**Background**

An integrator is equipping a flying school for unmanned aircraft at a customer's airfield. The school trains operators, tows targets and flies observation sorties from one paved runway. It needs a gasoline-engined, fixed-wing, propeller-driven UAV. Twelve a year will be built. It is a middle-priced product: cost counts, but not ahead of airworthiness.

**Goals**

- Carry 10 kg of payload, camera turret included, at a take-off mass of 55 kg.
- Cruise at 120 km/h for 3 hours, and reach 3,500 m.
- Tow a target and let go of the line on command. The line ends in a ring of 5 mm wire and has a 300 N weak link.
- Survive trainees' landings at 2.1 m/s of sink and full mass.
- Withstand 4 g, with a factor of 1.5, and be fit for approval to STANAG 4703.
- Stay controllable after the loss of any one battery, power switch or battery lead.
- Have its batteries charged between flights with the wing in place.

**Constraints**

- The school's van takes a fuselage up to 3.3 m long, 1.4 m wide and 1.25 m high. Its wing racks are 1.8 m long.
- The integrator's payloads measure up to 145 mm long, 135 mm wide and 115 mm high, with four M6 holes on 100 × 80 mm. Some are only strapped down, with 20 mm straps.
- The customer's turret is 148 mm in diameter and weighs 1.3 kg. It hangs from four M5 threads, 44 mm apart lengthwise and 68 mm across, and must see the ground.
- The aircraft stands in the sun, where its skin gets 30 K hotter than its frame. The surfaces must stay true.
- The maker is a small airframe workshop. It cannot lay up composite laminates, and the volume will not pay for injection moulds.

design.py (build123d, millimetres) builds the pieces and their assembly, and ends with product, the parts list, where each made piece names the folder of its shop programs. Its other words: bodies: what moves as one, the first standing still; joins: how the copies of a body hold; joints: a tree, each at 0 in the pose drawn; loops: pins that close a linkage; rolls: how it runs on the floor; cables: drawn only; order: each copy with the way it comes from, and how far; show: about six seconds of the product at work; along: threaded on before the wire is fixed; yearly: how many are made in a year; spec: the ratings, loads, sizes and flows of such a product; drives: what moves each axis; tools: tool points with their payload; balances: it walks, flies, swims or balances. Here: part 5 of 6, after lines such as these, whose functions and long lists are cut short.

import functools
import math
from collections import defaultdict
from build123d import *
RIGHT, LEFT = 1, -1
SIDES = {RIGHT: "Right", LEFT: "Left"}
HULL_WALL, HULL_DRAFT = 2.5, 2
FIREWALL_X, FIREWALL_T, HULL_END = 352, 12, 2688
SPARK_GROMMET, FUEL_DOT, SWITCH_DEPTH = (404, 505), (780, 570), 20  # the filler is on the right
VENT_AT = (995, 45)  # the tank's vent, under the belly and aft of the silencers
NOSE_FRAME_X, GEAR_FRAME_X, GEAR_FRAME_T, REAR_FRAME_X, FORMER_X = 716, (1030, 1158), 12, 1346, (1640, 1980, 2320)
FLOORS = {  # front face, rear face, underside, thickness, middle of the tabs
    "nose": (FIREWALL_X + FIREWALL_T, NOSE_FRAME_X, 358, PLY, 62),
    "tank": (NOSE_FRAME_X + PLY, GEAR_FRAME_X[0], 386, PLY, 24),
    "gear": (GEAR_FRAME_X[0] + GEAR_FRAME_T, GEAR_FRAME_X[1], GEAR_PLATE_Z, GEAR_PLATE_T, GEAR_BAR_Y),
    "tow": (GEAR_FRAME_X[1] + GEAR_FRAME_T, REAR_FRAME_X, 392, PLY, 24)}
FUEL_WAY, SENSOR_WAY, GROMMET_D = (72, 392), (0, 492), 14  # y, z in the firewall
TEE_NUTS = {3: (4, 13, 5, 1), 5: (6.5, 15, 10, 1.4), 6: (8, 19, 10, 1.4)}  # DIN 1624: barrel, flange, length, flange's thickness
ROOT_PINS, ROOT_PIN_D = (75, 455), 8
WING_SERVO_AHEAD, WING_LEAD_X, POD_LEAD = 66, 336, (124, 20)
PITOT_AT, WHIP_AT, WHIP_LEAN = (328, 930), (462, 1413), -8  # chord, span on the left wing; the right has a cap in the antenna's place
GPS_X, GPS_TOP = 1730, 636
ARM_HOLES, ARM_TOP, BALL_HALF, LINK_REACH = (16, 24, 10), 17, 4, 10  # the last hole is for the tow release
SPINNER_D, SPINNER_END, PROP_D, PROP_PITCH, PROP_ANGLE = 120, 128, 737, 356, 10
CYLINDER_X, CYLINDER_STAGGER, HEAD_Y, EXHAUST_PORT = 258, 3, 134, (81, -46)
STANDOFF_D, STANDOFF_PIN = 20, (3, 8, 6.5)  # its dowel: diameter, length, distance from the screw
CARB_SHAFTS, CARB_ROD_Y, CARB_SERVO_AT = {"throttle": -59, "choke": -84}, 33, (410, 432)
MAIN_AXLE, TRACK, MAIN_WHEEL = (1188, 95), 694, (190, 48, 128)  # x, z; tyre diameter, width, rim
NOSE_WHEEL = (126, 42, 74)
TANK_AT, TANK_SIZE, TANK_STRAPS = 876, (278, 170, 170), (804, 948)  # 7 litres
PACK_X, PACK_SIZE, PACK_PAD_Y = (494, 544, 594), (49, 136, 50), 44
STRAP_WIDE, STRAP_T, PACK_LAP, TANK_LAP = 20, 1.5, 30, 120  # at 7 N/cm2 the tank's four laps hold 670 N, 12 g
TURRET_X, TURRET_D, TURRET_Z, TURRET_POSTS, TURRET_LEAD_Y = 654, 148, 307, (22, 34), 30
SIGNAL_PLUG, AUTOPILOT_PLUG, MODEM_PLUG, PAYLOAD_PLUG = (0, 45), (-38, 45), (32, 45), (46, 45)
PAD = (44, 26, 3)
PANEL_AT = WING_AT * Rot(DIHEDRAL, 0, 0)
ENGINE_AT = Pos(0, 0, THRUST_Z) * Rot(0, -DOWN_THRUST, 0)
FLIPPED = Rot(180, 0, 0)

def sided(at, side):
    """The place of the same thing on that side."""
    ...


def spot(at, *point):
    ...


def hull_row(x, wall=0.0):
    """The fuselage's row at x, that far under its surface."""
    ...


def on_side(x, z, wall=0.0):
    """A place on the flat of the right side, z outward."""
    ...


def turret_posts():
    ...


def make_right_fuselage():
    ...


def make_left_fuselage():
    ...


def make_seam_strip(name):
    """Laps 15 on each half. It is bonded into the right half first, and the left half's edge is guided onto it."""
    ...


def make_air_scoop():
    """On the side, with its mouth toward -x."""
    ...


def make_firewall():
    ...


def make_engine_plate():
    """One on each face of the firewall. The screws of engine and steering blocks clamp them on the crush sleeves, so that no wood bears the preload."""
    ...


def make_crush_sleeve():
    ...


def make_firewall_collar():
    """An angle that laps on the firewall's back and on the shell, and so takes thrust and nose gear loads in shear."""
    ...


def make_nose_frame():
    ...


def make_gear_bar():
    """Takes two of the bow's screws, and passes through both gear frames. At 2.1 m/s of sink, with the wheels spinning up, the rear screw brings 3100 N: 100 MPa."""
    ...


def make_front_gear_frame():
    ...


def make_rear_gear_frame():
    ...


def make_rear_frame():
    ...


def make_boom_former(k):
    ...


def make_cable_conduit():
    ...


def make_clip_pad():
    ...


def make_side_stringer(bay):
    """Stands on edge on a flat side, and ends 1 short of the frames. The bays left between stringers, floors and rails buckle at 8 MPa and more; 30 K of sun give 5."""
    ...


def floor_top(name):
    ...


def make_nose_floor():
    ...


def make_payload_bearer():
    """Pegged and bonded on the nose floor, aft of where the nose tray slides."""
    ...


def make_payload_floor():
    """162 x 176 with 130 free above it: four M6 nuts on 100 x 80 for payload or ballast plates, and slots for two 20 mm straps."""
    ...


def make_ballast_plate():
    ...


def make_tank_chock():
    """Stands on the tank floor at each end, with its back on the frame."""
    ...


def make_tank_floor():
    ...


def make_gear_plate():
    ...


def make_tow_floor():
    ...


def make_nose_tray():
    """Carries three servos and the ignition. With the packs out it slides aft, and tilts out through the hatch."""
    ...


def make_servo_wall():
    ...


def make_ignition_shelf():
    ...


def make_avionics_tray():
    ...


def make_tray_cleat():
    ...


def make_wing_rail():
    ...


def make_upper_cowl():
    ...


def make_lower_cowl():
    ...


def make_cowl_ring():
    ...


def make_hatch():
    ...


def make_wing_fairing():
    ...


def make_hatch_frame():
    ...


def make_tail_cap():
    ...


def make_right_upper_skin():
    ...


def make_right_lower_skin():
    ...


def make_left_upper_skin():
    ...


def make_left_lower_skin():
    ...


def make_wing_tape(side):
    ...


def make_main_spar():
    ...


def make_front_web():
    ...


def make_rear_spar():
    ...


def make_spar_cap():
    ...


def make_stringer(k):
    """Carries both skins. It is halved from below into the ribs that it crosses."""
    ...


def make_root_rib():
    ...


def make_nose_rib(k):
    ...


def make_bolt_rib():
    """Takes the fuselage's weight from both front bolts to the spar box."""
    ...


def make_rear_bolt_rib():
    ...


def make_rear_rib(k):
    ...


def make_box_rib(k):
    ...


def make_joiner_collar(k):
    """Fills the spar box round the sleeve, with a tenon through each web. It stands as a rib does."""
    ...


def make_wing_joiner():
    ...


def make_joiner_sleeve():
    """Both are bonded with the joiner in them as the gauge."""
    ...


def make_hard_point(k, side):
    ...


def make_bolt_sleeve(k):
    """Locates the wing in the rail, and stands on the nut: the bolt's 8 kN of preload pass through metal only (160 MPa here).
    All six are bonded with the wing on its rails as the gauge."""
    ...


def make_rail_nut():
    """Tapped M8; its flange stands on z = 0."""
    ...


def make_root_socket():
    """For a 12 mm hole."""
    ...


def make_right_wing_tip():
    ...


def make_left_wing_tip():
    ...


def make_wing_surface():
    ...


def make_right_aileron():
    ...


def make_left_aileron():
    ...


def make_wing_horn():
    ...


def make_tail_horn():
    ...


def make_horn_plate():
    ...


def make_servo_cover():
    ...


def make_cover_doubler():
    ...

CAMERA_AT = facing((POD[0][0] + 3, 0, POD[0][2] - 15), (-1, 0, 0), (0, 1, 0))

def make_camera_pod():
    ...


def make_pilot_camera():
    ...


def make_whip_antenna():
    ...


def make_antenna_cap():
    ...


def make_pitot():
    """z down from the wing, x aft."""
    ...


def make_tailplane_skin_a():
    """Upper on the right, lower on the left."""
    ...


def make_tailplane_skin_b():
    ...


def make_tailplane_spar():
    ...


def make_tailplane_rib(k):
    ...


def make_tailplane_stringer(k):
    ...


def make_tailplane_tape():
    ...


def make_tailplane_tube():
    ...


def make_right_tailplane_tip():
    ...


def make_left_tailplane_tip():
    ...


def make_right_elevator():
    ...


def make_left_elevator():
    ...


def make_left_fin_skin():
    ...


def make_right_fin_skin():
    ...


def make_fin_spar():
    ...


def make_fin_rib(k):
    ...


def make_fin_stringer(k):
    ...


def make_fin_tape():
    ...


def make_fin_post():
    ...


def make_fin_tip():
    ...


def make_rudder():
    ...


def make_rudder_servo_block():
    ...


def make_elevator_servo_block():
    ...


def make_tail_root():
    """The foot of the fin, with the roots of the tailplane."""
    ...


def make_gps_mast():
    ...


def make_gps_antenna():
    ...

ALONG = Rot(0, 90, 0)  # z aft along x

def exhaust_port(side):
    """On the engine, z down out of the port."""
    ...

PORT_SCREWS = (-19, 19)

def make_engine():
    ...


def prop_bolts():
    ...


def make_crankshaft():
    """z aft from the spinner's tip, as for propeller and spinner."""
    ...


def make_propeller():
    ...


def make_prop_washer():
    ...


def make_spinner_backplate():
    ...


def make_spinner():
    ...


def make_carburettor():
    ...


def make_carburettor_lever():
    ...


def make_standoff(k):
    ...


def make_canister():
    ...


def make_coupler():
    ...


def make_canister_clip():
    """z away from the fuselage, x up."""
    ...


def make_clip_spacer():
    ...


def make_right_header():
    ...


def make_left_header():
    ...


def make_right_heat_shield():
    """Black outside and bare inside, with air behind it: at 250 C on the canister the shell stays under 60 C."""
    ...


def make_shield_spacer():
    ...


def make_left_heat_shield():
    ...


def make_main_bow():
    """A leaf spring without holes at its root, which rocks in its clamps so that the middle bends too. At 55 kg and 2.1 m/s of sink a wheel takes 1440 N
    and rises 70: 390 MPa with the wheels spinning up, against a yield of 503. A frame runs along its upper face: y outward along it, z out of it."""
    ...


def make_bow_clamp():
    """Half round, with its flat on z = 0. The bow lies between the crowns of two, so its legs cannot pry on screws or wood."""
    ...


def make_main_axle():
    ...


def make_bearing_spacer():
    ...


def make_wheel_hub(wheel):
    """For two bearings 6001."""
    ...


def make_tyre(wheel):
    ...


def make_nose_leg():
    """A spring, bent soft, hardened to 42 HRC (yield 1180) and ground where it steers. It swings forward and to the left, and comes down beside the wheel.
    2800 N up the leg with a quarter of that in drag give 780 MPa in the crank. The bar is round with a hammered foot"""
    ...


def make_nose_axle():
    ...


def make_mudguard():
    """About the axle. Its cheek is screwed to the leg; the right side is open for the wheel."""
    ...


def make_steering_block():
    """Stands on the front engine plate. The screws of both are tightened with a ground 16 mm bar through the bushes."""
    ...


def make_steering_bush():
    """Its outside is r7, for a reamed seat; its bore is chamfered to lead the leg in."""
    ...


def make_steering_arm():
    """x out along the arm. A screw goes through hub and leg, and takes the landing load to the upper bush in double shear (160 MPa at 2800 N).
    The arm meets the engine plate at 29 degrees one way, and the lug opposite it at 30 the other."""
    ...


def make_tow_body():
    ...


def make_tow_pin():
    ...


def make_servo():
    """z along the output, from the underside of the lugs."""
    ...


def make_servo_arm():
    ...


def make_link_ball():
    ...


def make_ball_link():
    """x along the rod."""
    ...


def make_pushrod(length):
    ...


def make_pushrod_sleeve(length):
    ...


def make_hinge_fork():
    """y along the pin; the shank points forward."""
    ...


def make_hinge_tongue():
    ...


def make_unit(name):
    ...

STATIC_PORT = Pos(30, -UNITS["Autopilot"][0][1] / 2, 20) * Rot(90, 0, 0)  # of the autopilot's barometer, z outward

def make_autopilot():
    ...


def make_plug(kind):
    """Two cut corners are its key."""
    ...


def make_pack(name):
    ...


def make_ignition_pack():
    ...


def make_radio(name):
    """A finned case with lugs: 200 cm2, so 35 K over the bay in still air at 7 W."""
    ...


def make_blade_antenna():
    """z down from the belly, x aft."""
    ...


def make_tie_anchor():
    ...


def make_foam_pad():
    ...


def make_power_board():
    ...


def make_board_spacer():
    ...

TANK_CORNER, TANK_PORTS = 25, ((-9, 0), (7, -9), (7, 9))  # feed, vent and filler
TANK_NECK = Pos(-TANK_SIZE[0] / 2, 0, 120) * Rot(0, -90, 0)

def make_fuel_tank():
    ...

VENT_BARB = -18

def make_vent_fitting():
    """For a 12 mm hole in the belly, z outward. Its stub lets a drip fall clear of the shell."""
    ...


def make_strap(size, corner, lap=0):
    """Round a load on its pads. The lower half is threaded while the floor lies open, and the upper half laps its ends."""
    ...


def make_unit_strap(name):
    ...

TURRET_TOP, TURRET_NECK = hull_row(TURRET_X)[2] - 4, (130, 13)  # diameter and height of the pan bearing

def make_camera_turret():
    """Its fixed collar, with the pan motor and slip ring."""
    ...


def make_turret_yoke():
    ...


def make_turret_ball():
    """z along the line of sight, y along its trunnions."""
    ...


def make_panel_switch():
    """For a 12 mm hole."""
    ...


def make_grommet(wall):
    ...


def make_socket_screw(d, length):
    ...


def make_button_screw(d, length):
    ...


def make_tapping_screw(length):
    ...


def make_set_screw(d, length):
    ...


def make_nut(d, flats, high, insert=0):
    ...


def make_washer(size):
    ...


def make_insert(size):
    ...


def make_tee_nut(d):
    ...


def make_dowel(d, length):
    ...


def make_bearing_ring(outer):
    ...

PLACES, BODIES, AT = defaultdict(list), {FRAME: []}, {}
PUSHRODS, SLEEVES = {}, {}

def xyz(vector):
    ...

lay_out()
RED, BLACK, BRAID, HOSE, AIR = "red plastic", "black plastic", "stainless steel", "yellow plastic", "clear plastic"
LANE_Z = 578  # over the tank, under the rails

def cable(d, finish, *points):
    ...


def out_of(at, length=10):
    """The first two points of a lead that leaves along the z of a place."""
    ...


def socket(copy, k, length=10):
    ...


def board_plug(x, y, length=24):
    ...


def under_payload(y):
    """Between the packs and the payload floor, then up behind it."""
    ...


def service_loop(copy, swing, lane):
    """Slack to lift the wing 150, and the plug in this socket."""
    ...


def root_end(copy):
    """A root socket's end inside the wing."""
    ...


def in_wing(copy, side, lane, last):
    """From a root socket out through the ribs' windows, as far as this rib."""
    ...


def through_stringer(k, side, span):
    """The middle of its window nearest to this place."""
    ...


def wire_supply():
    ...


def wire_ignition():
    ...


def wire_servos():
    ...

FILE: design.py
def wire_avionics():
    pilot, modem, video = "Autopilot-1", "Telemetry modem-1", "Video transmitter-1"

    def to_radio(copy, k, z):
        """Over the board and down into a radio's front."""
        end = socket(copy, k)[::-1]
        return [(1244, end[0].Y, z), (1268, end[0].Y, 533), *end]
    cable(4.5, BLACK, *socket(pilot, 3), (1151, 0, 538), (1148, -10, 564), (1157, 0, 582), (1166, 15, 569), *board_plug(*SIGNAL_PLUG, 34)[::-1])
    cable(3, BLACK, *socket(pilot, 2), (1148, -6, 535), (1148, -12, 554), (1159, -19, 560), *board_plug(*AUTOPILOT_PLUG, 30)[::-1])
    for receiver, k, side in (("Receiver-1", 8, RIGHT), ("Receiver-2", 6, LEFT)):
        cable(2.5, BLACK, *socket(receiver, 0), (1032, side * 54, 519), (1025, side * 30, 523), *socket(pilot, k, 14)[::-1])
    cable(2.5, BLACK, *socket(pilot, 0), (1146, -36, 520), (1148, -58, 516), *socket("Airspeed sensor-1", 2)[::-1])
    cable(3, BLACK, *socket(pilot, 1), (1152, -22, 535), (1176, -46, 556), *to_radio(modem, 2, 554))
    cable(3, BLACK, *socket(pilot, 5), (1152, 28, 535), (1176, 32, 556), *to_radio(video, 2, 556))
    cable(3, BLACK, *board_plug(*MODEM_PLUG), (1182, 34, 560), *to_radio(modem, 0, 560))
    cable(3, BLACK, *board_plug(*PAYLOAD_PLUG), (1182, 62, 558), *to_radio(video, 0, 558))
    top = hull_row(GPS_X)[3]
    cable(3, BLACK, *socket(pilot, 4), (1151, 18, 537), (1156, 27, 562), (1190, 24, 576), (1280, 22, 570), (REAR_FRAME_X, 22, 556), (FORMER_X[0], 22, 534), (GPS_X - 30, 4, top - 36), (GPS_X, 0, top - 14), (GPS_X, 0, GPS_TOP - 30))
    turret = out_of(Pos(TURRET_X, TURRET_LEAD_Y, TURRET_TOP), 60)
    cable(4, BLACK, *turret, (684, 36, 420), *under_payload(40)[2:], (1180, 40, 576), *to_radio(video, 1, 564))
    cable(2.8, BLACK, *socket(video, 4), (1368, 38, 506), (1372, 48, 462), (REAR_FRAME_X + 3, 56, 430), (1262, 72, 412), *out_of(AT["Video antenna-1"] * Pos(0, 0, -10) * FLIPPED)[::-1])
    left = sided(PANEL_AT, LEFT)
    down = [spot(left, POD_LEAD[0], -POD_LEAD[1], z) for z in (48, 34)]
    cable(2.5, BLACK, *out_of(CAMERA_AT * Pos(0, 0, -16) * FLIPPED, 20), (836, -14, 721), *down, *root_end("Camera socket-1")[::-1])
    cable(2.5, BLACK, *to_radio(video, 3, 566)[::-1], (1150, 4, 580), (1024, -4, LANE_Z), *service_loop("Camera socket-1", 36, 4))
    whip = out_of(AT["Whip antenna-1"] * Pos(0, 0, -9) * FLIPPED, 3)
    cable(2.8, BLACK, *to_radio(modem, 1, 562)[::-1], (1180, -24, 580), *service_loop("Antenna socket-1", 36, 9))
    cable(2.8, BLACK, *in_wing("Antenna socket-1", LEFT, 0, 4), through_stringer(2, LEFT, 1300), through_stringer(3, LEFT, 1370), spot(left, WHIP_AT[0] - 10, 12 - WHIP_AT[1], 3), *whip[::-1])


def plumb_pitot():
    sensor, manifold = "Airspeed sensor-1", "Static manifold-1"
    for coupling, lane, x in (("Pitot coupling-1", -7, 2.2), ("Static coupling-1", -12, -2.2)):
        probe = out_of(AT["Pitot-1"] * Pos(x, 0, -12) * FLIPPED, 6)
        cable(4, AIR, *in_wing(coupling, LEFT, lane, 3), spot(sided(PANEL_AT, LEFT), PITOT_AT[0] + x, 20 - PITOT_AT[1], 13), *probe[::-1])
    cable(4, AIR, *socket(sensor, 1), (1233, -62, 530), (1220, -58, 556), (1170, -50, 572), *service_loop("Pitot coupling-1", 32, 3))
    cable(4, AIR, *socket(manifold, 1), (1282, -62, 530), (1264, -56, 562), (1170, -40, 574), *service_loop("Static coupling-1", 32, -2))
    cable(4, AIR, *socket(manifold, 2), *socket(sensor, 0)[::-1])
    cable(4, AIR, *socket(manifold, 0), (1283, -75, 528), (1265, -77, 552), (1190, -76, 538), (1134, -60, 532), *out_of(AT["Autopilot-1"] * STATIC_PORT * Pos(0, 0, 5), 6)[::-1])


def plumb_tank():
    feed, vent, filler = (out_of(AT["Fuel tank-1"] * TANK_NECK * Pos(x, y, 4), 12) for x, y in TANK_PORTS)
    inlet = out_of(ENGINE_AT * Pos(CYLINDER_X + 33, 8, -72) * ALONG, 8)
    cable(5, HOSE, *feed, (702, 12, 497), (711, 50, 470), (702, 92, 446), (660, 104, 430), (560, 98, 416), (480, 80, 398), (400, *FUEL_WAY), (370, *FUEL_WAY), (346, *FUEL_WAY), (328, 58, 402), (320, 22, 415), *inlet[::-1])
    cable(5, HOSE, *filler, (705, 22, 520), (723, 63, 506), (730, 94, 535), (760, 82, 564), *out_of(on_side(*FUEL_DOT) * Pos(0, 0, -SWITCH_DEPTH) * FLIPPED, 8)[::-1])
    # The vent rises inside the tank to its top at the front, and the hose crosses over its top to the back, so one end is above the fuel in any attitude
    x, over = VENT_AT[0], floor_top("tank") + PAD[2] + TANK_SIZE[2] + 7
    cable(5, HOSE, *vent, (701, -9, 537), (703, -4, 554), (724, 4, 564), (750, 12, over - 1), (TANK_AT, 18, over), (x - 30, 24, over), (x, 56, over - 1), (x, 82, over - 10),
          (x, 92, 530), (x, 92, 428), (x, 82, 399), (x, 55, 387), *out_of(AT["Vent fitting-1"] * Pos(0, 0, VENT_BARB) * FLIPPED, 5)[::-1])


for wiring in (wire_supply, wire_ignition, wire_servos, wire_avionics, plumb_pitot, plumb_tank):
    wiring()

# ======================================================================== The product
ORANGE, ALLOY = "#e5492a paint", "aluminium 6061-T6"  # the paint is fuel-proof two-pack; the plywood is sealed with epoxy
ENGINE = "two-stroke gasoline motor, flat twin, 120 cc, 12 hp at 7000 rpm"
CARBURETTOR = "pumped diaphragm carburettor with throttle and choke"
SERVO = "brushless digital servo 40 x 20 with aluminium arm, 7.4 V, 6.7 N m, 5 A stall"
TURRET = "day and infrared camera turret 148 mm with pan and tilt motors and slip ring, 11.1 V 12 W"
TANK_STRAP, PACK_STRAP = (f"hook-and-loop strap in two halves, 20 x {length}" for length in (930, 450))
PITCHES = {3: 0.5, 5: 0.8, 6: 1, 12: 0.75}


def made(folder, material, finish, **more):
    return {"folder": folder, "material": material, "finish": finish, **more}


def bought(name, **more):
    return {"bought": name, **more}


def tapped(d, mouth, depth, male=False):
    return {"male": male, "d": d, "pitch": PITCHES[d], "from": xyz(mouth.position), "to": xyz(spot(mouth, 0, 0, -depth))}


def tee_thread(d):
    _, _, length, thick = TEE_NUTS[d]
    return tapped(d, Pos(0, 0, thick), length + thick)


ENGINE_THREADS = [tapped(5, exhaust_port(side) * Pos(x, 0), 14) for side in SIDES for x in PORT_SCREWS]
ENGINE_THREADS += [tapped(5, Pos(CYLINDER_X + x, 0, -47) * FLIPPED, 13) for x in (-16, 16)]

if __name__ == "__main__":
    assembly = Compound(children=[
        *[at * make_right_fuselage() for at in PLACES["Right fuselage"]],  # Right fuselage
        *[at * make_side_stringer("Nose") for at in PLACES["Nose bay stringer"]],  # Nose bay stringer
        *[at * make_side_stringer("Tank") for at in PLACES["Tank bay stringer"]],  # Tank bay stringer
        *[at * make_side_stringer("Gear") for at in PLACES["Gear bay stringer"]],  # Gear bay stringer
        *[at * make_side_stringer("Tow") for at in PLACES["Tow bay stringer"]],  # Tow bay stringer
        *[at * make_side_stringer("Boom") for at in PLACES["Boom bay stringer"]],  # Boom bay stringer
        *[at * make_grommet(HULL_WALL) for at in PLACES["Grommet"]],  # Grommet
        *[at * make_clip_pad() for at in PLACES["Clip pad"]],  # Clip pad
        *[at * make_tee_nut(5) for at in PLACES["Tee nut M5"]],  # Tee nut M5
        *[at * make_right_heat_shield() for at in PLACES["Right heat shield"]],  # Right heat shield
        *[at * make_shield_spacer() for at in PLACES["Shield spacer"]],  # Shield spacer
        *[at * make_button_screw(3, 16) for at in PLACES["Button screw M3x16"]],  # Button screw M3x16
        *[at * make_tie_anchor() for at in PLACES["Tie anchor"]],  # Tie anchor
        *[at * make_air_scoop() for at in PLACES["Air scoop"]],  # Air scoop
        *[at * make_blade_antenna() for at in PLACES["Video antenna"]],  # Video antenna
        *[at * make_vent_fitting() for at in PLACES["Vent fitting"]],  # Vent fitting
        *[at * make_seam_strip("Front keel") for at in PLACES["Front keel strip"]],  # Front keel strip
        *[at * make_seam_strip("Middle keel") for at in PLACES["Middle keel strip"]],  # Middle keel strip
        *[at * make_seam_strip("Rear keel") for at in PLACES["Rear keel strip"]],  # Rear keel strip
        *[at * make_seam_strip("Front deck") for at in PLACES["Front deck strip"]],  # Front deck strip
        *[at * make_seam_strip("Rear deck") for at in PLACES["Rear deck strip"]],  # Rear deck strip
        *[at * make_button_screw(3, 10) for at in PLACES["Button screw M3x10"]],  # Button screw M3x10
        *[at * make_washer(3) for at in PLACES["Washer M3"]],  # Washer M3
        *[at * make_nut(3, 5.5, 2.4, 1.6) for at in PLACES["Lock nut M3"]],  # Lock nut M3
        *[at * make_panel_switch() for at in PLACES["Fuel filler"]],  # Fuel filler
        *[at * make_nut(12, 14, 3) for at in PLACES["Panel nut"]],  # Panel nut
        *[at * make_firewall() for at in PLACES["Firewall"]],  # Firewall
        *[at * make_crush_sleeve() for at in PLACES["Crush sleeve"]],  # Crush sleeve
        *[at * make_engine_plate() for at in PLACES["Engine plate"]],  # Engine plate
        *[at * make_dowel(*STANDOFF_PIN[:2]) for at in PLACES["Stand-off pin"]],  # Stand-off pin
        *[at * make_socket_screw(6, 30) for at in PLACES["Screw M6x30"]],  # Screw M6x30
        *[at * make_firewall_collar() for at in PLACES["Firewall collar"]],  # Firewall collar
        *[at * make_standoff(0) for at in PLACES["Upper stand-off"]],  # Upper stand-off
        *[at * make_washer(6) for at in PLACES["Washer M6"]],  # Washer M6
        *[at * make_standoff(1) for at in PLACES["Lower stand-off"]],  # Lower stand-off
        *[at * make_grommet(FIREWALL_T) for at in PLACES["Firewall grommet"]],  # Firewall grommet
        *[at * make_nose_floor() for at in PLACES["Nose floor"]],  # Nose floor
        *[at * make_payload_bearer() for at in PLACES["Payload bearer"]],  # Payload bearer
        *[at * make_insert(5) for at in PLACES["Insert M5"]],  # Insert M5
        *[at * make_strap(PACK_SIZE, 1) for at in PLACES["Pack strap loop"]],  # Pack strap loop
        *[at * make_strap(TANK_SIZE, TANK_CORNER) for at in PLACES["Tank strap loop"]],  # Tank strap loop
        *[at * make_nose_tray() for at in PLACES["Nose tray"]],  # Nose tray
        *[at * make_tee_nut(3) for at in PLACES["Tee nut M3"]],  # Tee nut M3
        *[at * make_servo() for at in PLACES["Servo"]],  # Servo
        *[at * make_servo_arm() for at in PLACES["Servo arm"]],  # Servo arm
        *[at * make_pushrod(PUSHRODS["Steering pushrod"]) for at in PLACES["Steering pushrod"]],  # Steering pushrod
        *[at * make_ball_link() for at in PLACES["Ball link"]],  # Ball link
        *[at * make_link_ball() for at in PLACES["Link ball"]],  # Link ball
        *[at * make_nut(3, 5.5, 2.4) for at in PLACES["Nut M3"]],  # Nut M3
        *[at * make_socket_screw(3, 14) for at in PLACES["Screw M3x14"]],  # Screw M3x14
        *[at * make_socket_screw(3, 12) for at in PLACES["Screw M3x12"]],  # Screw M3x12
        *[at * make_pushrod(PUSHRODS["Throttle pushrod"]) for at in PLACES["Throttle pushrod"]],  # Throttle pushrod
        *[at * make_servo_wall() for at in PLACES["Servo wall"]],  # Servo wall
        *[at * make_pushrod(PUSHRODS["Choke pushrod"]) for at in PLACES["Choke pushrod"]],  # Choke pushrod
        *[at * make_ignition_shelf() for at in PLACES["Ignition shelf"]],  # Ignition shelf
        *[at * make_foam_pad() for at in PLACES["Foam pad"]],  # Foam pad
        *[at * make_unit("Ignition unit") for at in PLACES["Ignition unit"]],  # Ignition unit
        *[at * make_plug("Ignition pack") for at in PLACES["Ignition pack plug"]],  # Ignition pack plug
        *[at * make_ignition_pack() for at in PLACES["Ignition pack"]],  # Ignition pack
        *[at * make_unit_strap("Ignition unit") for at in PLACES["Ignition unit strap"]],  # Ignition unit strap
        *[at * make_unit_strap("Ignition pack") for at in PLACES["Ignition pack strap"]],  # Ignition pack strap
        *[at * make_unit("Ignition kill switch") for at in PLACES["Ignition kill switch"]],  # Ignition kill switch
        *[at * make_nose_frame() for at in PLACES["Nose frame"]],  # Nose frame
        *[at * make_tank_floor() for at in PLACES["Tank floor"]],  # Tank floor
        *[at * make_tank_chock() for at in PLACES["Tank chock"]],  # Tank chock
        *[at * make_front_gear_frame() for at in PLACES["Front gear frame"]],  # Front gear frame
        *[at * make_gear_plate() for at in PLACES["Gear plate"]],  # Gear plate
        *[at * make_gear_bar() for at in PLACES["Gear bar"]],  # Gear bar
        *[at * make_rear_gear_frame() for at in PLACES["Rear gear frame"]],  # Rear gear frame

        *[at * make_tow_floor() for at in PLACES["Tow floor"]],  # Tow floor
        *[at * make_rear_frame() for at in PLACES["Rear frame"]],  # Rear frame
        *[at * make_tee_nut(6) for at in PLACES["Tee nut M6"]],  # Tee nut M6
        *[at * make_tow_body() for at in PLACES["Tow body"]],  # Tow body
        *[at * make_nut(12, 18, 6) for at in PLACES["Thin nut M12"]],  # Thin nut M12
        *[at * make_tow_pin() for at in PLACES["Tow pin"]],  # Tow pin
        *[at * make_pushrod(PUSHRODS["Tow pushrod"]) for at in PLACES["Tow pushrod"]],  # Tow pushrod
        *[at * make_tray_cleat() for at in PLACES["Tray cleat"]],  # Tray cleat
        *[at * make_wing_rail() for at in PLACES["Wing rail"]],  # Wing rail
        *[at * make_rail_nut() for at in PLACES["Rail nut"]],  # Rail nut
        *[at * make_cable_conduit() for at in PLACES["Cable conduit"]],  # Cable conduit
        *[at * make_boom_former(0) for at in PLACES["Boom former 1"]],  # Boom former 1
        *[at * make_boom_former(1) for at in PLACES["Boom former 2"]],  # Boom former 2
        *[at * make_boom_former(2) for at in PLACES["Boom former 3"]],  # Boom former 3
        *[at * make_hatch_frame() for at in PLACES["Hatch frame"]],  # Hatch frame
        *[at * make_insert(3) for at in PLACES["Insert M3"]],  # Insert M3
        *[at * make_elevator_servo_block() for at in PLACES["Elevator servo block"]],  # Elevator servo block
        *[at * make_tail_cap() for at in PLACES["Tail cap"]],  # Tail cap
        *[at * make_left_fuselage() for at in PLACES["Left fuselage"]],  # Left fuselage
        *[at * make_left_heat_shield() for at in PLACES["Left heat shield"]],  # Left heat shield
        *[at * make_unit("Servo fuse") for at in PLACES["Servo fuse"]],  # Servo fuse
        *[at * make_unit("Small fuse") for at in PLACES["Small fuse"]],  # Small fuse
        *[at * make_panel_switch() for at in PLACES["Panel switch"]],  # Panel switch
        *[at * make_gps_mast() for at in PLACES["GPS mast"]],  # GPS mast
        *[at * make_gps_antenna() for at in PLACES["GPS antenna"]],  # GPS antenna
        *[at * make_tail_root() for at in PLACES["Tail root"]],  # Tail root
        *[at * make_fin_post() for at in PLACES["Fin post"]],  # Fin post
        *[at * make_right_fin_skin() for at in PLACES["Right fin skin"]],  # Right fin skin
        *[at * make_fin_rib(0) for at in PLACES["Fin rib 1"]],  # Fin rib 1
        *[at * make_fin_rib(1) for at in PLACES["Fin rib 2"]],  # Fin rib 2
        *[at * make_fin_rib(2) for at in PLACES["Fin rib 3"]],  # Fin rib 3
        *[at * make_fin_stringer(0) for at in PLACES["Fin stringer 1"]],  # Fin stringer 1
        *[at * make_fin_stringer(1) for at in PLACES["Fin stringer 2"]],  # Fin stringer 2
        *[at * make_fin_stringer(2) for at in PLACES["Fin stringer 3"]],  # Fin stringer 3
        *[at * make_fin_stringer(3) for at in PLACES["Fin stringer 4"]],  # Fin stringer 4
        *[at * make_fin_stringer(4) for at in PLACES["Fin stringer 5"]],  # Fin stringer 5
        *[at * make_fin_spar() for at in PLACES["Fin spar"]],  # Fin spar
        *[at * make_fin_tape() for at in PLACES["Fin tape"]],  # Fin tape
        *[at * make_rudder_servo_block() for at in PLACES["Rudder servo block"]],  # Rudder servo block
        *[at * make_fin_tip() for at in PLACES["Fin tip"]],  # Fin tip
        *[at * make_left_fin_skin() for at in PLACES["Left fin skin"]],  # Left fin skin
        *[at * make_rudder() for at in PLACES["Rudder"]],  # Rudder
        *[at * make_hinge_fork() for at in PLACES["Hinge fork"]],  # Hinge fork
        *[at * make_hinge_tongue() for at in PLACES["Hinge tongue"]],  # Hinge tongue
        *[at * make_tail_horn() for at in PLACES["Tail horn"]],  # Tail horn
        *[at * make_horn_plate() for at in PLACES["Horn plate"]],  # Horn plate
        *[at * make_button_screw(3, 25) for at in PLACES["Button screw M3x25"]],  # Button screw M3x25
        *[at * make_pushrod(PUSHRODS["Rudder pushrod"]) for at in PLACES["Rudder pushrod"]],  # Rudder pushrod
        *[at * make_pushrod_sleeve(SLEEVES["Rudder pushrod"]) for at in PLACES["Rudder pushrod sleeve"]],  # Rudder pushrod sleeve
        *[at * make_tailplane_skin_b() for at in PLACES["Tailplane skin B"]],  # Tailplane skin B
        *[at * make_tailplane_spar() for at in PLACES["Tailplane spar"]],  # Tailplane spar
        *[at * make_tailplane_tape() for at in PLACES["Tailplane tape"]],  # Tailplane tape
        *[at * make_tailplane_rib(0) for at in PLACES["Tailplane rib 1"]],  # Tailplane rib 1
        *[at * make_tailplane_rib(1) for at in PLACES["Tailplane rib 2"]],  # Tailplane rib 2
        *[at * make_tailplane_rib(2) for at in PLACES["Tailplane rib 3"]],  # Tailplane rib 3
        *[at * make_tailplane_stringer(0) for at in PLACES["Tailplane stringer 1"]],  # Tailplane stringer 1
        *[at * make_tailplane_stringer(1) for at in PLACES["Tailplane stringer 2"]],  # Tailplane stringer 2
        *[at * make_tailplane_stringer(2) for at in PLACES["Tailplane stringer 3"]],  # Tailplane stringer 3
        *[at * make_tailplane_stringer(3) for at in PLACES["Tailplane stringer 4"]],  # Tailplane stringer 4
        *[at * make_right_tailplane_tip() for at in PLACES["Right tailplane tip"]],  # Right tailplane tip
        *[at * make_tailplane_skin_a() for at in PLACES["Tailplane skin A"]],  # Tailplane skin A
        *[at * make_tailplane_tube() for at in PLACES["Tailplane tube"]],  # Tailplane tube
        *[at * make_right_elevator() for at in PLACES["Right elevator"]],  # Right elevator
        *[at * make_button_screw(3, 20) for at in PLACES["Button screw M3x20"]],  # Button screw M3x20
        *[at * make_pushrod(PUSHRODS["Elevator pushrod"]) for at in PLACES["Elevator pushrod"]],  # Elevator pushrod
        *[at * make_pushrod_sleeve(SLEEVES["Elevator pushrod"]) for at in PLACES["Elevator pushrod sleeve"]],  # Elevator pushrod sleeve
        *[at * make_left_tailplane_tip() for at in PLACES["Left tailplane tip"]],  # Left tailplane tip
        *[at * make_left_elevator() for at in PLACES["Left elevator"]],  # Left elevator
        *[at * make_tapping_screw(9.5) for at in PLACES["Tapping screw 2.9x9.5"]],  # Tapping screw 2.9x9.5
        *[at * make_main_bow() for at in PLACES["Main bow"]],  # Main bow
        *[at * make_bow_clamp() for at in PLACES["Bow clamp"]],  # Bow clamp
        *[at * make_socket_screw(6, 20) for at in PLACES["Screw M6x20"]],  # Screw M6x20
        *[at * make_main_axle() for at in PLACES["Main axle"]],  # Main axle
        *[at * make_nut(10, 16, 8.4, 3) for at in PLACES["Lock nut M10"]],  # Lock nut M10
        *[at * make_wheel_hub(MAIN_WHEEL) for at in PLACES["Main wheel hub"]],  # Main wheel hub
        *[at * make_tyre(MAIN_WHEEL) for at in PLACES["Main wheel tyre"]],  # Main wheel tyre
        *[at * make_bearing_ring(True) for at in PLACES["Bearing outer ring"]],  # Bearing outer ring
        *[at * make_bearing_ring(False) for at in PLACES["Bearing inner ring"]],  # Bearing inner ring
        *[at * make_bearing_spacer() for at in PLACES["Bearing spacer"]],  # Bearing spacer
        *[at * make_washer("axle") for at in PLACES["Axle washer"]],  # Axle washer
        *[at * make_button_screw(6, 12) for at in PLACES["Button screw M6x12"]],  # Button screw M6x12
        *[at * make_steering_block() for at in PLACES["Steering block"]],  # Steering block
        *[at * make_steering_bush() for at in PLACES["Steering bush"]],  # Steering bush
        *[at * make_socket_screw(6, 55) for at in PLACES["Screw M6x55"]],  # Screw M6x55
        *[at * make_nose_leg() for at in PLACES["Nose leg"]],  # Nose leg
        *[at * make_nose_axle() for at in PLACES["Nose axle"]],  # Nose axle
        *[at * make_mudguard() for at in PLACES["Mudguard"]],  # Mudguard
        *[at * make_button_screw(4, 16) for at in PLACES["Button screw M4x16"]],  # Button screw M4x16
        *[at * make_nut(4, 7, 3.2, 1.8) for at in PLACES["Lock nut M4"]],  # Lock nut M4
        *[at * make_wheel_hub(NOSE_WHEEL) for at in PLACES["Nose wheel hub"]],  # Nose wheel hub
        *[at * make_tyre(NOSE_WHEEL) for at in PLACES["Nose wheel tyre"]],  # Nose wheel tyre
        *[at * make_steering_arm() for at in PLACES["Steering arm"]],  # Steering arm
        *[at * make_socket_screw(4, 30) for at in PLACES["Screw M4x30"]],  # Screw M4x30
        *[at * make_cowl_ring() for at in PLACES["Cowl ring"]],  # Cowl ring
        *[at * make_engine() for at in PLACES["Engine"]],  # Engine
        *[at * make_crankshaft() for at in PLACES["Crankshaft"]],  # Crankshaft
        *[at * make_carburettor_lever() for at in PLACES["Carburettor lever"]],  # Carburettor lever
        *[at * make_carburettor() for at in PLACES["Carburettor"]],  # Carburettor
        *[at * make_socket_screw(5, 55) for at in PLACES["Screw M5x55"]],  # Screw M5x55
        *[at * make_right_header() for at in PLACES["Right header"]],  # Right header
        *[at * make_socket_screw(5, 16) for at in PLACES["Screw M5x16"]],  # Screw M5x16
        *[at * make_coupler() for at in PLACES["Coupler"]],  # Coupler
        *[at * make_canister() for at in PLACES["Canister"]],  # Canister
        *[at * make_canister_clip() for at in PLACES["Canister clip"]],  # Canister clip
        *[at * make_clip_spacer() for at in PLACES["Clip spacer"]],  # Clip spacer
        *[at * make_button_screw(5, 25) for at in PLACES["Button screw M5x25"]],  # Button screw M5x25
        *[at * make_left_header() for at in PLACES["Left header"]],  # Left header
        *[at * make_lower_cowl() for at in PLACES["Lower cowl"]],  # Lower cowl
        *[at * make_upper_cowl() for at in PLACES["Upper cowl"]],  # Upper cowl
        *[at * make_button_screw(3, 8) for at in PLACES["Button screw M3x8"]],  # Button screw M3x8
        *[at * make_spinner_backplate() for at in PLACES["Spinner backplate"]],  # Spinner backplate
        *[at * make_propeller() for at in PLACES["Propeller"]],  # Propeller
        *[at * make_prop_washer() for at in PLACES["Prop washer"]],  # Prop washer
        *[at * make_socket_screw(5, 45) for at in PLACES["Screw M5x45"]],  # Screw M5x45
        *[at * make_spinner() for at in PLACES["Spinner"]],  # Spinner
        *[at * make_socket_screw(5, 80) for at in PLACES["Screw M5x80"]],  # Screw M5x80
        *[at * make_avionics_tray() for at in PLACES["Avionics tray"]],  # Avionics tray
        *[at * make_board_spacer() for at in PLACES["Board spacer"]],  # Board spacer
        *[at * make_power_board() for at in PLACES["Power board"]],  # Power board
        *[at * make_socket_screw(3, 16) for at in PLACES["Screw M3x16"]],  # Screw M3x16
        *[at * make_autopilot() for at in PLACES["Autopilot"]],  # Autopilot
        *[at * make_unit_strap("Autopilot") for at in PLACES["Autopilot strap"]],  # Autopilot strap
        *[at * make_unit("Receiver") for at in PLACES["Receiver"]],  # Receiver
        *[at * make_radio("Telemetry modem") for at in PLACES["Telemetry modem"]],  # Telemetry modem
        *[at * make_radio("Video transmitter") for at in PLACES["Video transmitter"]],  # Video transmitter
        *[at * make_unit("Airspeed sensor") for at in PLACES["Airspeed sensor"]],  # Airspeed sensor
        *[at * make_unit("Static manifold") for at in PLACES["Static manifold"]],  # Static manifold
        *[at * make_camera_turret() for at in PLACES["Camera turret"]],  # Camera turret
        *[at * make_turret_yoke() for at in PLACES["Turret yoke"]],  # Turret yoke
        *[at * make_turret_ball() for at in PLACES["Turret ball"]],  # Turret ball
        *[at * make_washer(5) for at in PLACES["Washer M5"]],  # Washer M5
        *[at * make_pack("Servo pack") for at in PLACES["Servo pack"]],  # Servo pack
        *[at * make_strap(PACK_SIZE, 1, PACK_LAP) for at in PLACES["Pack strap"]],  # Pack strap
        *[at * make_pack("Avionics pack") for at in PLACES["Avionics pack"]],  # Avionics pack
        *[at * make_plug("Servo pack") for at in PLACES["Servo pack plug"]],  # Servo pack plug
        *[at * make_plug("Avionics pack") for at in PLACES["Avionics pack plug"]],  # Avionics pack plug
        *[at * make_payload_floor() for at in PLACES["Payload floor"]],  # Payload floor
        *[at * make_ballast_plate() for at in PLACES["Ballast plate"]],  # Ballast plate
        *[at * make_socket_screw(6, 35) for at in PLACES["Screw M6x35"]],  # Screw M6x35
        *[at * make_socket_screw(5, 25) for at in PLACES["Screw M5x25"]],  # Screw M5x25
        *[at * make_fuel_tank() for at in PLACES["Fuel tank"]],  # Fuel tank
        *[at * make_strap(TANK_SIZE, TANK_CORNER, TANK_LAP) for at in PLACES["Tank strap"]],  # Tank strap
        *[at * make_left_lower_skin() for at in PLACES["Left lower skin"]],  # Left lower skin
        *[at * make_root_socket() for at in PLACES["Servo socket"]],  # Servo socket
        *[at * make_root_socket() for at in PLACES["Antenna socket"]],  # Antenna socket
        *[at * make_root_socket() for at in PLACES["Pitot coupling"]],  # Pitot coupling
        *[at * make_root_socket() for at in PLACES["Static coupling"]],  # Static coupling
        *[at * make_root_socket() for at in PLACES["Camera socket"]],  # Camera socket
        *[at * make_wing_tape(LEFT) for at in PLACES["Left wing tape"]],  # Left wing tape
        *[at * make_main_spar() for at in PLACES["Main spar"]],  # Main spar
        *[at * make_front_web() for at in PLACES["Front web"]],  # Front web
        *[at * make_rear_spar() for at in PLACES["Rear spar"]],  # Rear spar
        *[at * make_spar_cap() for at in PLACES["Spar cap"]],  # Spar cap
        *[at * make_root_rib() for at in PLACES["Root rib"]],  # Root rib
        *[at * make_nose_rib(0) for at in PLACES["Nose rib 1"]],  # Nose rib 1
        *[at * make_nose_rib(1) for at in PLACES["Nose rib 2"]],  # Nose rib 2
        *[at * make_nose_rib(2) for at in PLACES["Nose rib 3"]],  # Nose rib 3
        *[at * make_nose_rib(3) for at in PLACES["Nose rib 4"]],  # Nose rib 4
        *[at * make_rear_rib(0) for at in PLACES["Rear rib 1"]],  # Rear rib 1
        *[at * make_rear_rib(1) for at in PLACES["Rear rib 2"]],  # Rear rib 2
        *[at * make_rear_rib(2) for at in PLACES["Rear rib 3"]],  # Rear rib 3
        *[at * make_rear_rib(3) for at in PLACES["Rear rib 4"]],  # Rear rib 4
        *[at * make_rear_rib(4) for at in PLACES["Rear rib 5"]],  # Rear rib 5
        *[at * make_bolt_rib() for at in PLACES["Bolt rib"]],  # Bolt rib
        *[at * make_rear_bolt_rib() for at in PLACES["Rear bolt rib"]],  # Rear bolt rib
        *[at * make_box_rib(0) for at in PLACES["Box rib 1"]],  # Box rib 1
        *[at * make_box_rib(1) for at in PLACES["Box rib 2"]],  # Box rib 2
        *[at * make_box_rib(2) for at in PLACES["Box rib 3"]],  # Box rib 3
        *[at * make_stringer(0) for at in PLACES["Stringer 1"]],  # Stringer 1
        *[at * make_stringer(1) for at in PLACES["Stringer 2"]],  # Stringer 2
        *[at * make_stringer(2) for at in PLACES["Stringer 3"]],  # Stringer 3
        *[at * make_stringer(3) for at in PLACES["Stringer 4"]],  # Stringer 4
        *[at * make_joiner_collar(0) for at in PLACES["Joiner collar 1"]],  # Joiner collar 1
        *[at * make_joiner_collar(1) for at in PLACES["Joiner collar 2"]],  # Joiner collar 2
        *[at * make_hard_point(0, LEFT) for at in PLACES["Left hard point 1"]],  # Left hard point 1
        *[at * make_hard_point(1, LEFT) for at in PLACES["Left hard point 2"]],  # Left hard point 2
        *[at * make_hard_point(2, LEFT) for at in PLACES["Left hard point 3"]],  # Left hard point 3
        *[at * make_joiner_sleeve() for at in PLACES["Joiner sleeve"]],  # Joiner sleeve
        *[at * make_cover_doubler() for at in PLACES["Cover doubler"]],  # Cover doubler
        *[at * make_left_wing_tip() for at in PLACES["Left wing tip"]],  # Left wing tip
        *[at * make_left_upper_skin() for at in PLACES["Left upper skin"]],  # Left upper skin
        *[at * make_wing_surface() for at in PLACES["Flap"]],  # Flap
        *[at * make_wing_horn() for at in PLACES["Wing horn"]],  # Wing horn
        *[at * make_button_screw(3, 30) for at in PLACES["Button screw M3x30"]],  # Button screw M3x30
        *[at * make_pushrod(PUSHRODS["Flap pushrod"]) for at in PLACES["Flap pushrod"]],  # Flap pushrod
        *[at * make_servo_cover() for at in PLACES["Servo cover"]],  # Servo cover
        *[at * make_button_screw(3, 12) for at in PLACES["Button screw M3x12"]],  # Button screw M3x12
        *[at * make_left_aileron() for at in PLACES["Left aileron"]],  # Left aileron
        *[at * make_right_aileron() for at in PLACES["Right aileron"]],  # Right aileron
        *[at * make_tapping_screw(13) for at in PLACES["Tapping screw 2.9x13"]],  # Tapping screw 2.9x13
        *[at * make_antenna_cap() for at in PLACES["Antenna cap"]],  # Antenna cap
        *[at * make_pushrod(PUSHRODS["Aileron pushrod"]) for at in PLACES["Aileron pushrod"]],  # Aileron pushrod
        *[at * make_whip_antenna() for at in PLACES["Whip antenna"]],  # Whip antenna
        *[at * make_pitot() for at in PLACES["Pitot"]],  # Pitot
        *[at * make_camera_pod() for at in PLACES["Camera pod"]],  # Camera pod
        *[at * make_pilot_camera() for at in PLACES["Pilot camera"]],  # Pilot camera
        *[at * make_set_screw(3, 8) for at in PLACES["Set screw M3x8"]],  # Set screw M3x8
        *[at * make_dowel(ROOT_PIN_D, 40) for at in PLACES["Root pin"]],  # Root pin
        *[at * make_wing_joiner() for at in PLACES["Wing joiner"]],  # Wing joiner
        *[at * make_right_lower_skin() for at in PLACES["Right lower skin"]],  # Right lower skin
        *[at * make_wing_tape(RIGHT) for at in PLACES["Right wing tape"]],  # Right wing tape
        *[at * make_hard_point(0, RIGHT) for at in PLACES["Right hard point 1"]],  # Right hard point 1
        *[at * make_hard_point(1, RIGHT) for at in PLACES["Right hard point 2"]],  # Right hard point 2
        *[at * make_hard_point(2, RIGHT) for at in PLACES["Right hard point 3"]],  # Right hard point 3
        *[at * make_right_wing_tip() for at in PLACES["Right wing tip"]],  # Right wing tip
        *[at * make_right_upper_skin() for at in PLACES["Right upper skin"]],  # Right upper skin
        *[at * make_bolt_sleeve(0) for at in PLACES["Bolt sleeve 1"]],  # Bolt sleeve 1
        *[at * make_bolt_sleeve(1) for at in PLACES["Bolt sleeve 2"]],  # Bolt sleeve 2
        *[at * make_bolt_sleeve(2) for at in PLACES["Bolt sleeve 3"]],  # Bolt sleeve 3
        *[at * make_washer("wedge-lock") for at in PLACES["Wedge-lock washer"]],  # Wedge-lock washer
        *[at * make_socket_screw(8, 110) for at in PLACES["Screw M8x110"]],  # Screw M8x110
        *[at * make_socket_screw(8, 120) for at in PLACES["Screw M8x120"]],  # Screw M8x120
        *[at * make_socket_screw(8, 60) for at in PLACES["Screw M8x60"]],  # Screw M8x60
        *[at * make_wing_fairing() for at in PLACES["Wing fairing"]],  # Wing fairing
        *[at * make_hatch() for at in PLACES["Hatch"]],  # Hatch
    ])

product = {
    "name": "Tehuelche 320-C fixed-wing UAV",
    "yearly": 12,
    "pieces": {
        "Right fuselage": made("right_fuselage", "ASA", ORANGE),
        "Left fuselage": made("left_fuselage", "ASA", ORANGE),
        "Right upper skin": made("right_upper_skin", "ASA", ORANGE),
        "Right lower skin": made("right_lower_skin", "ASA", ORANGE),
        "Left upper skin": made("left_upper_skin", "ASA", ORANGE),
        "Left lower skin": made("left_lower_skin", "ASA", ORANGE),
        "Tailplane skin A": made("tailplane_skin_a", "ASA", ORANGE),
        "Tailplane skin B": made("tailplane_skin_b", "ASA", ORANGE),
        "Right fin skin": made("right_fin_skin", "ASA", ORANGE),
        "Left fin skin": made("left_fin_skin", "ASA", ORANGE),
        "Upper cowl": made("upper_cowl", "PA12", ORANGE),
        "Lower cowl": made("lower_cowl", "PA12", ORANGE),
        "Hatch": made("hatch", "PA12", ORANGE),
        "Wing fairing": made("wing_fairing", "PA12", ORANGE),
        "Tail cap": made("tail_cap", "PA12", ORANGE),
        "Tail root": made("tail_root", "PA12", ORANGE),
        "Fin tip": made("fin_tip", "PA12", ORANGE),
        "Right wing tip": made("right_wing_tip", "PA12", ORANGE),
        "Left wing tip": made("left_wing_tip", "PA12", ORANGE),
        "Right tailplane tip": made("right_tailplane_tip", "PA12", ORANGE),
        "Left tailplane tip": made("left_tailplane_tip", "PA12", ORANGE),
        "Servo cover": made("servo_cover", "PA12", ORANGE),
        "Mudguard": made("mudguard", "PA12", ORANGE),
        "Air scoop": made("air_scoop", "PA12", ORANGE),
        "Cowl ring": made("cowl_ring", "PA12", "dark grey plastic"),
        "Hatch frame": made("hatch_frame", "PA12", "dark grey plastic"),
        "Firewall collar": made("firewall_collar", "PA12", "dark grey plastic"),
        "Payload bearer": made("payload_bearer", "PA12", "dark grey plastic"),
        "Elevator servo block": made("elevator_servo_block", "PA12", "dark grey plastic"),
        "Rudder servo block": made("rudder_servo_block", "PA12", "dark grey plastic"),
        "Right hard point 1": made("right_hard_point_1", "PA12", "dark grey plastic"),
        "Right hard point 2": made("right_hard_point_2", "PA12", "dark grey plastic"),
        "Right hard point 3": made("right_hard_point_3", "PA12", "dark grey plastic"),
        "Left hard point 1": made("left_hard_point_1", "PA12", "dark grey plastic"),
        "Left hard point 2": made("left_hard_point_2", "PA12", "dark grey plastic"),
        "Left hard point 3": made("left_hard_point_3", "PA12", "dark grey plastic"),
        "Camera pod": made("camera_pod", "PA12", "#c4cad6 paint"),
        "GPS mast": made("gps_mast", "PA12", "#9a9cab paint"),
        "Firewall": made("firewall", "plywood", "plywood"),
        "Nose frame": made("nose_frame", "plywood", "plywood"),
        "Front gear frame": made("front_gear_frame", "plywood", "plywood"),
        "Rear gear frame": made("rear_gear_frame", "plywood", "plywood"),
        "Rear frame": made("rear_frame", "plywood", "plywood"),
        "Nose floor": made("nose_floor", "plywood", "plywood"),
        "Tank floor": made("tank_floor", "plywood", "plywood"),
        "Gear plate": made("gear_plate", "plywood", "plywood"),
        "Tow floor": made("tow_floor", "plywood", "plywood"),
        "Servo wall": made("servo_wall", "plywood", "plywood"),
        "Ignition shelf": made("ignition_shelf", "plywood", "plywood"),
        "Avionics tray": made("avionics_tray", "plywood", "plywood"),
        "Wing rail": made("wing_rail", "plywood", "plywood"),
        "Main spar": made("main_spar", "plywood", "plywood"),
        "Rear spar": made("rear_spar", "plywood", "plywood"),
        "Root rib": made("root_rib", "plywood", "plywood"),
        "Cover doubler": made("cover_doubler", "plywood", "plywood"),
        "Tailplane spar": made("tailplane_spar", "plywood", "plywood"),
        "Fin spar": made("fin_spar", "plywood", "plywood"),
        "Nose tray": made("nose_tray", "plywood", "plywood"),
        "Tray cleat": made("tray_cleat", "plywood", "plywood"),
        "Clip pad": made("clip_pad", "plywood", "plywood"),
        "Bolt rib": made("bolt_rib", "plywood", "plywood"),
        "Rear bolt rib": made("rear_bolt_rib", "plywood", "plywood"),
        "Front web": made("front_web", "plywood", "plywood"),
        "Box rib 1": made("box_rib_1", "plywood", "plywood"),
        "Box rib 2": made("box_rib_2", "plywood", "plywood"),
        "Box rib 3": made("box_rib_3", "plywood", "plywood"),
        "Stringer 1": made("stringer_1", "plywood", "plywood"),
        "Stringer 2": made("stringer_2", "plywood", "plywood"),
        "Stringer 3": made("stringer_3", "plywood", "plywood"),
        "Stringer 4": made("stringer_4", "plywood", "plywood"),
        "Payload floor": made("payload_floor", "plywood", "plywood"),
        "Joiner collar 1": made("joiner_collar_1", "PA12", "dark grey plastic"),
        "Joiner collar 2": made("joiner_collar_2", "PA12", "dark grey plastic"),
        "Boom former 1": made("boom_former_1", "plywood", "plywood"),
        "Boom former 2": made("boom_former_2", "plywood", "plywood"),
        "Boom former 3": made("boom_former_3", "plywood", "plywood"),
        "Nose rib 1": made("nose_rib_1", "plywood", "plywood"),
        "Nose rib 2": made("nose_rib_2", "plywood", "plywood"),
        "Nose rib 3": made("nose_rib_3", "plywood", "plywood"),
        "Nose rib 4": made("nose_rib_4", "plywood", "plywood"),
        "Rear rib 1": made("rear_rib_1", "plywood", "plywood"),
        "Rear rib 2": made("rear_rib_2", "plywood", "plywood"),
        "Rear rib 3": made("rear_rib_3", "plywood", "plywood"),
        "Rear rib 4": made("rear_rib_4", "plywood", "plywood"),
        "Rear rib 5": made("rear_rib_5", "plywood", "plywood"),
        "Tailplane rib 1": made("tailplane_rib_1", "plywood", "plywood"),
        "Tailplane rib 2": made("tailplane_rib_2", "plywood", "plywood"),
        "Tailplane rib 3": made("tailplane_rib_3", "plywood", "plywood"),
        "Fin rib 1": made("fin_rib_1", "plywood", "plywood"),
        "Fin rib 2": made("fin_rib_2", "plywood", "plywood"),
        "Fin rib 3": made("fin_rib_3", "plywood", "plywood"),
        "Tailplane stringer 1": made("tailplane_stringer_1", "plywood", "plywood"),
        "Tailplane stringer 2": made("tailplane_stringer_2", "plywood", "plywood"),
        "Tailplane stringer 3": made("tailplane_stringer_3", "plywood", "plywood"),
        "Tailplane stringer 4": made("tailplane_stringer_4", "plywood", "plywood"),
        "Fin stringer 1": made("fin_stringer_1", "plywood", "plywood"),
        "Fin stringer 2": made("fin_stringer_2", "plywood", "plywood"),
        "Fin stringer 3": made("fin_stringer_3", "plywood", "plywood"),
        "Fin stringer 4": made("fin_stringer_4", "plywood", "plywood"),
        "Fin stringer 5": made("fin_stringer_5", "plywood", "plywood"),
        "Nose bay stringer": made("nose_bay_stringer", "plywood", "plywood"),
        "Tank bay stringer": made("tank_bay_stringer", "plywood", "plywood"),
        "Gear bay stringer": made("gear_bay_stringer", "plywood", "plywood"),
        "Tow bay stringer": made("tow_bay_stringer", "plywood", "plywood"),
        "Boom bay stringer": made("boom_bay_stringer", "plywood", "plywood"),
        "Tank chock": made("tank_chock", "plywood", "plywood"),
        "Flap": made("wing_surface", "cedar", ORANGE),
        "Right aileron": made("right_aileron", "cedar", ORANGE),
        "Left aileron": made("left_aileron", "cedar", ORANGE),
        "Right elevator": made("right_elevator", "cedar", ORANGE),
        "Left elevator": made("left_elevator", "cedar", ORANGE),
        "Rudder": made("rudder", "cedar", ORANGE),
        "Wing horn": made("wing_horn", ALLOY, "black anodised aluminium"),
        "Tail horn": made("tail_horn", ALLOY, "black anodised aluminium"),
        "Steering block": made("steering_block", ALLOY, "aluminium"),
        "Steering arm": made("steering_arm", ALLOY, "aluminium"),
        "Tow body": made("tow_body", ALLOY, "aluminium"),
        "Upper stand-off": made("upper_standoff", ALLOY, "aluminium"),
        "Lower stand-off": made("lower_standoff", ALLOY, "aluminium"),
        "Bearing spacer": made("bearing_spacer", ALLOY, "aluminium"),
        "Engine plate": made("engine_plate", ALLOY, "aluminium"),
        "Gear bar": made("gear_bar", ALLOY, "aluminium"),
        "Bow clamp": made("bow_clamp", ALLOY, "aluminium"),
        "Bolt sleeve 1": made("bolt_sleeve_1", ALLOY, "aluminium"),
        "Bolt sleeve 2": made("bolt_sleeve_2", ALLOY, "aluminium"),
        "Bolt sleeve 3": made("bolt_sleeve_3", ALLOY, "aluminium"),
        "Right heat shield": made("right_heat_shield", "aluminium 5052-H32", "black paint"),
        "Left heat shield": made("left_heat_shield", "aluminium 5052-H32", "black paint"),
        "Horn plate": made("horn_plate", "aluminium 5052-H32", ORANGE),
        "Main bow": made("main_bow", "aluminium 7075-T6", "#f0661e paint"),
        "Nose leg": made("nose_leg", "alloy steel 42CrMo4", ORANGE),
        "Nose axle": made("nose_axle", "alloy steel 42CrMo4", "zinc steel"),
        "Main axle": made("main_axle", "alloy steel 42CrMo4", "zinc steel"),
        "Ballast plate": made("ballast_plate", "mild steel S235", "zinc steel"),
        "Rail nut": made("rail_nut", "stainless steel 303", "stainless steel"),
        "Tow pin": made("tow_pin", "stainless steel 303", "stainless steel"),
        "Foam pad": made("foam_pad", "foam", "black foam"),
        "Power board": made("power_board", "FR4", "green plastic"),
        "Engine": bought(ENGINE, finish="aluminium", grams=1830, threads=ENGINE_THREADS),
        "Crankshaft": bought(ENGINE, finish="steel", grams=420, threads=[tapped(5, Pos(x, y, SPINNER_END + 5) * FLIPPED, 15) for x, y in prop_bolts()] + [tapped(5, Pos(0, 0, 80) * FLIPPED, 16)]),
        "Carburettor": bought(CARBURETTOR, finish="aluminium", grams=130),
        "Carburettor lever": bought(CARBURETTOR, finish="brass", grams=10, threads=[tapped(3, Pos(ARM_HOLES[0], 0, CARB_ROD_Y - BALL_HALF), 4)]),
        "Propeller": bought("two-blade laminated beech propeller 29 x 14 in", finish="#8c7a62 paint", grams=260, material="beech"),
        "Prop washer": bought("propeller washer, six holes, 48 mm", finish="aluminium", grams=22),
        "Spinner": bought("carbon spinner cone 120 mm", finish="#10141f paint", grams=95),
        "Spinner backplate": bought("spinner backplate 120 mm", finish="black anodised aluminium", grams=110),
        "Right header": bought("flexible stainless exhaust header 25 mm, right hand", finish="#59627a paint", grams=150, material="stainless steel 304"),
        "Left header": bought("flexible stainless exhaust header 25 mm, left hand", finish="#59627a paint", grams=150, material="stainless steel 304"),
        "Canister": bought("canister silencer 64 x 354 for 60 cc", finish="aluminium", grams=290),
        "Coupler": bought("PTFE exhaust coupler 25 mm with spring clips", finish="#59627a plastic", grams=30, material="PTFE"),
        "Canister clip": bought("stainless band clip 64 mm with stand-off", finish="stainless steel", grams=36),
        "Servo": bought(SERVO, finish="black plastic", grams=70),
        "Servo arm": bought(SERVO, finish="aluminium", grams=9, threads=[tapped(3, Pos(r, 0, ARM_TOP), 3.5) for r in ARM_HOLES]),
        "Ball link": bought("ball link M3", finish="black plastic", grams=1.5, threads=[tapped(3, Pos(LINK_REACH + 10, 0, 0) * ALONG, 12)]),
        "Link ball": bought("ball link M3", finish="brass", grams=1),
        "Hinge fork": bought("pinned hinge point 5 mm", finish="white plastic", grams=0.5, material="PA6-GF30"),
        "Hinge tongue": bought("pinned hinge point 5 mm", finish="white plastic", grams=0.6, material="PA6-GF30"),
        "Steering pushrod": bought(f"ROD M3x{PUSHRODS['Steering pushrod']}"),
        "Throttle pushrod": bought(f"ROD M3x{PUSHRODS['Throttle pushrod']}"),
        "Choke pushrod": bought(f"ROD M3x{PUSHRODS['Choke pushrod']}"),
        "Tow pushrod": bought(f"ROD M3x{PUSHRODS['Tow pushrod']}"),
        "Rudder pushrod": bought(f"ROD M3x{PUSHRODS['Rudder pushrod']}"),
        "Elevator pushrod": bought(f"ROD M3x{PUSHRODS['Elevator pushrod']}"),
        "Flap pushrod": bought(f"ROD M3x{PUSHRODS['Flap pushrod']}"),
        "Aileron pushrod": bought(f"ROD M3x{PUSHRODS['Aileron pushrod']}"),
        "Wing joiner": bought("carbon tube 40 x 3", finish="#1c1c1e plastic", grams=325),
        "Joiner sleeve": bought("glass-epoxy sleeve 43 x 40 with a closed end", finish="#b9b58a plastic", grams=105),
        "Spar cap": bought("pultruded carbon strip 20 x 2 x 1000", finish="#1c1c1e plastic", grams=62),
        "Front keel strip": bought("glass-epoxy strip 30 x 0.5", finish="#b9b58a plastic", grams=19),
        "Middle keel strip": bought("glass-epoxy strip 30 x 0.5", finish="#b9b58a plastic", grams=4),
        "Rear keel strip": bought("glass-epoxy strip 30 x 0.5", finish="#b9b58a plastic", grams=31),
        "Front deck strip": bought("glass-epoxy strip 30 x 0.5", finish="#b9b58a plastic", grams=3),
        "Rear deck strip": bought("glass-epoxy strip 30 x 0.5", finish="#b9b58a plastic", grams=33),
        "Right wing tape": bought("glass tape 30 mm, bedded in adhesive", finish="#b9b58a plastic", grams=26, material="fabric"),
        "Left wing tape": bought("glass tape 30 mm, bedded in adhesive", finish="#b9b58a plastic", grams=26, material="fabric"),
        "Tailplane tape": bought("glass tape 15 mm, bedded in adhesive", finish="#b9b58a plastic", grams=5, material="fabric"),
        "Fin tape": bought("glass tape 15 mm, bedded in adhesive", finish="#b9b58a plastic", grams=5, material="fabric"),
        "Tailplane tube": bought("carbon tube 16 x 1.5", finish="#1c1c1e plastic", grams=30),
        "Fin post": bought("carbon tube 16 x 1.5", finish="#1c1c1e plastic", grams=36),
        "Cable conduit": bought("phenolic paper tube 20 x 0.5", finish="#8a6a42 plastic", grams=34),
        "Rudder pushrod sleeve": bought("carbon tube 5 x 1", finish="#1c1c1e plastic", grams=1.3),
        "Elevator pushrod sleeve": bought("carbon tube 5 x 1", finish="#1c1c1e plastic", grams=1.8),
        "Root pin": bought("ISO2338 8x40"),
        "Stand-off pin": bought("ISO2338 3x8"),
        "Crush sleeve": bought("aluminium spacer 10 x 6.4 x 12", finish="aluminium", grams=1.5),
        "Shield spacer": bought("silicone rubber spacer 8 x 3.2 x 5.5", finish="black rubber", grams=0.3, material="silicone"),
        "Clip spacer": bought("steatite spacer 14 x 5.3 x 8", finish="white plastic", grams=2.8),
        "Tie anchor": bought("nylon anchor for cable ties, M3", finish="white plastic", grams=0.3),
        "Main wheel hub": bought("aircraft wheel 190 x 48, glass-nylon hub with rubber tyre", finish="#4a4a55 plastic", grams=260, material="PA6-GF30"),
        "Main wheel tyre": bought("aircraft wheel 190 x 48, glass-nylon hub with rubber tyre", finish="black rubber", grams=420, material="rubber"),
        "Nose wheel hub": bought("aircraft wheel 126 x 42, glass-nylon hub with rubber tyre", finish="#4a4a55 plastic", grams=110, material="PA6-GF30"),
        "Nose wheel tyre": bought("aircraft wheel 126 x 42, glass-nylon hub with rubber tyre", finish="black rubber", grams=210, material="rubber"),
        "Bearing outer ring": bought("BEARING 6001"),
        "Bearing inner ring": bought("BEARING 6001"),
        "Steering bush": bought("flanged sintered bronze bush 16 x 20 x 20", finish="bronze", grams=17, material="sintered bronze"),
        "Servo fuse": bought("inline blade fuse holder with a 40 A fuse", finish="black plastic", grams=12),
        "Small fuse": bought("inline blade fuse holder with a 10 A fuse", finish="black plastic", grams=10),
        "Autopilot": bought("autopilot with gyros, accelerometers, ported barometer and signal change-over, 5 to 14 V, 4 W", finish="dark grey plastic", grams=190),
        "Receiver": bought("2.4 GHz control receiver, 5 V 0.5 W", finish="black plastic", grams=30),
        "Telemetry modem": bought("900 MHz telemetry modem in a finned case, 11.1 V 5 W", finish="aluminium", grams=105),
        "Video transmitter": bought("5.8 GHz video transmitter in a finned case, 11.1 V 8 W", finish="aluminium", grams=115),
        "Airspeed sensor": bought("differential pressure airspeed sensor, 5 V 0.1 W", finish="black plastic", grams=20),
        "Static manifold": bought("three-way manifold for 4 mm air hose", finish="black plastic", grams=6),
        "Ignition unit": bought("twin CDI ignition unit, 6 V 4 W", finish="aluminium", grams=150),
        "Ignition pack": bought("NiMH battery pack 6 V 3 Ah with a keyed two-pole socket", finish="green plastic", grams=230),
        "Ignition kill switch": bought("optically isolated ignition kill switch, 6 V 3 A", finish="black plastic", grams=18),
        "Servo pack": bought("lithium battery pack 7.4 V 16 Ah with protection and thermistor", finish="blue plastic", grams=720),
        "Avionics pack": bought("lithium battery pack 11.1 V 10 Ah with protection and thermistor", finish="blue plastic", grams=720),
        "Servo pack plug": bought("XT60 plug", finish="yellow plastic", grams=4),
        "Avionics pack plug": bought("XT30 plug", finish="yellow plastic", grams=1.5),
        "Ignition pack plug": bought("keyed two-pole plug of 10 A", finish="black plastic", grams=2),
        "Board spacer": bought("nylon spacer 6 x 3.2 x 6", finish="white plastic", grams=0.2),
        "Fuel tank": bought("polyethylene fuel tank 7 L with weighted pick-up, filter and vent riser", finish="white plastic", grams=480, material="HDPE"),
        "Tank strap": bought(TANK_STRAP, finish="black fabric", grams=12, material="fabric"),
        "Pack strap": bought(PACK_STRAP, finish="black fabric", grams=5, material="fabric"),
        "Tank strap loop": bought(TANK_STRAP, finish="black fabric", grams=14, material="fabric"),
        "Pack strap loop": bought(PACK_STRAP, finish="black fabric", grams=8, material="fabric"),
        "Ignition unit strap": bought("hook-and-loop strap 20 mm", finish="black fabric", grams=5, material="fabric"),
        "Ignition pack strap": bought("hook-and-loop strap 20 mm", finish="black fabric", grams=5, material="fabric"),
        "Autopilot strap": bought("hook-and-loop strap 20 mm", finish="black fabric", grams=5, material="fabric"),
        "Camera turret": bought(TURRET, finish="#3c3c46 paint", grams=400, threads=[tapped(5, Pos(x, y, FLOORS["nose"][2]), 14) for x, y in turret_posts()]),
        "Turret yoke": bought(TURRET, finish="#3c3c46 paint", grams=450),
        "Turret ball": bought(TURRET, finish="#3c3c46 paint", grams=450),
        "Pilot camera": bought("pilot camera, 20 mm bullet, 11.1 V 1 W", finish="black plastic", grams=20),
        "GPS antenna": bought("GNSS antenna with compass, 86 mm, 5 V 0.5 W", finish="#aab4c8 plastic", grams=110),
        "Antenna cap": bought("blanking cap for a 10 mm antenna hole", finish="black plastic", grams=3),
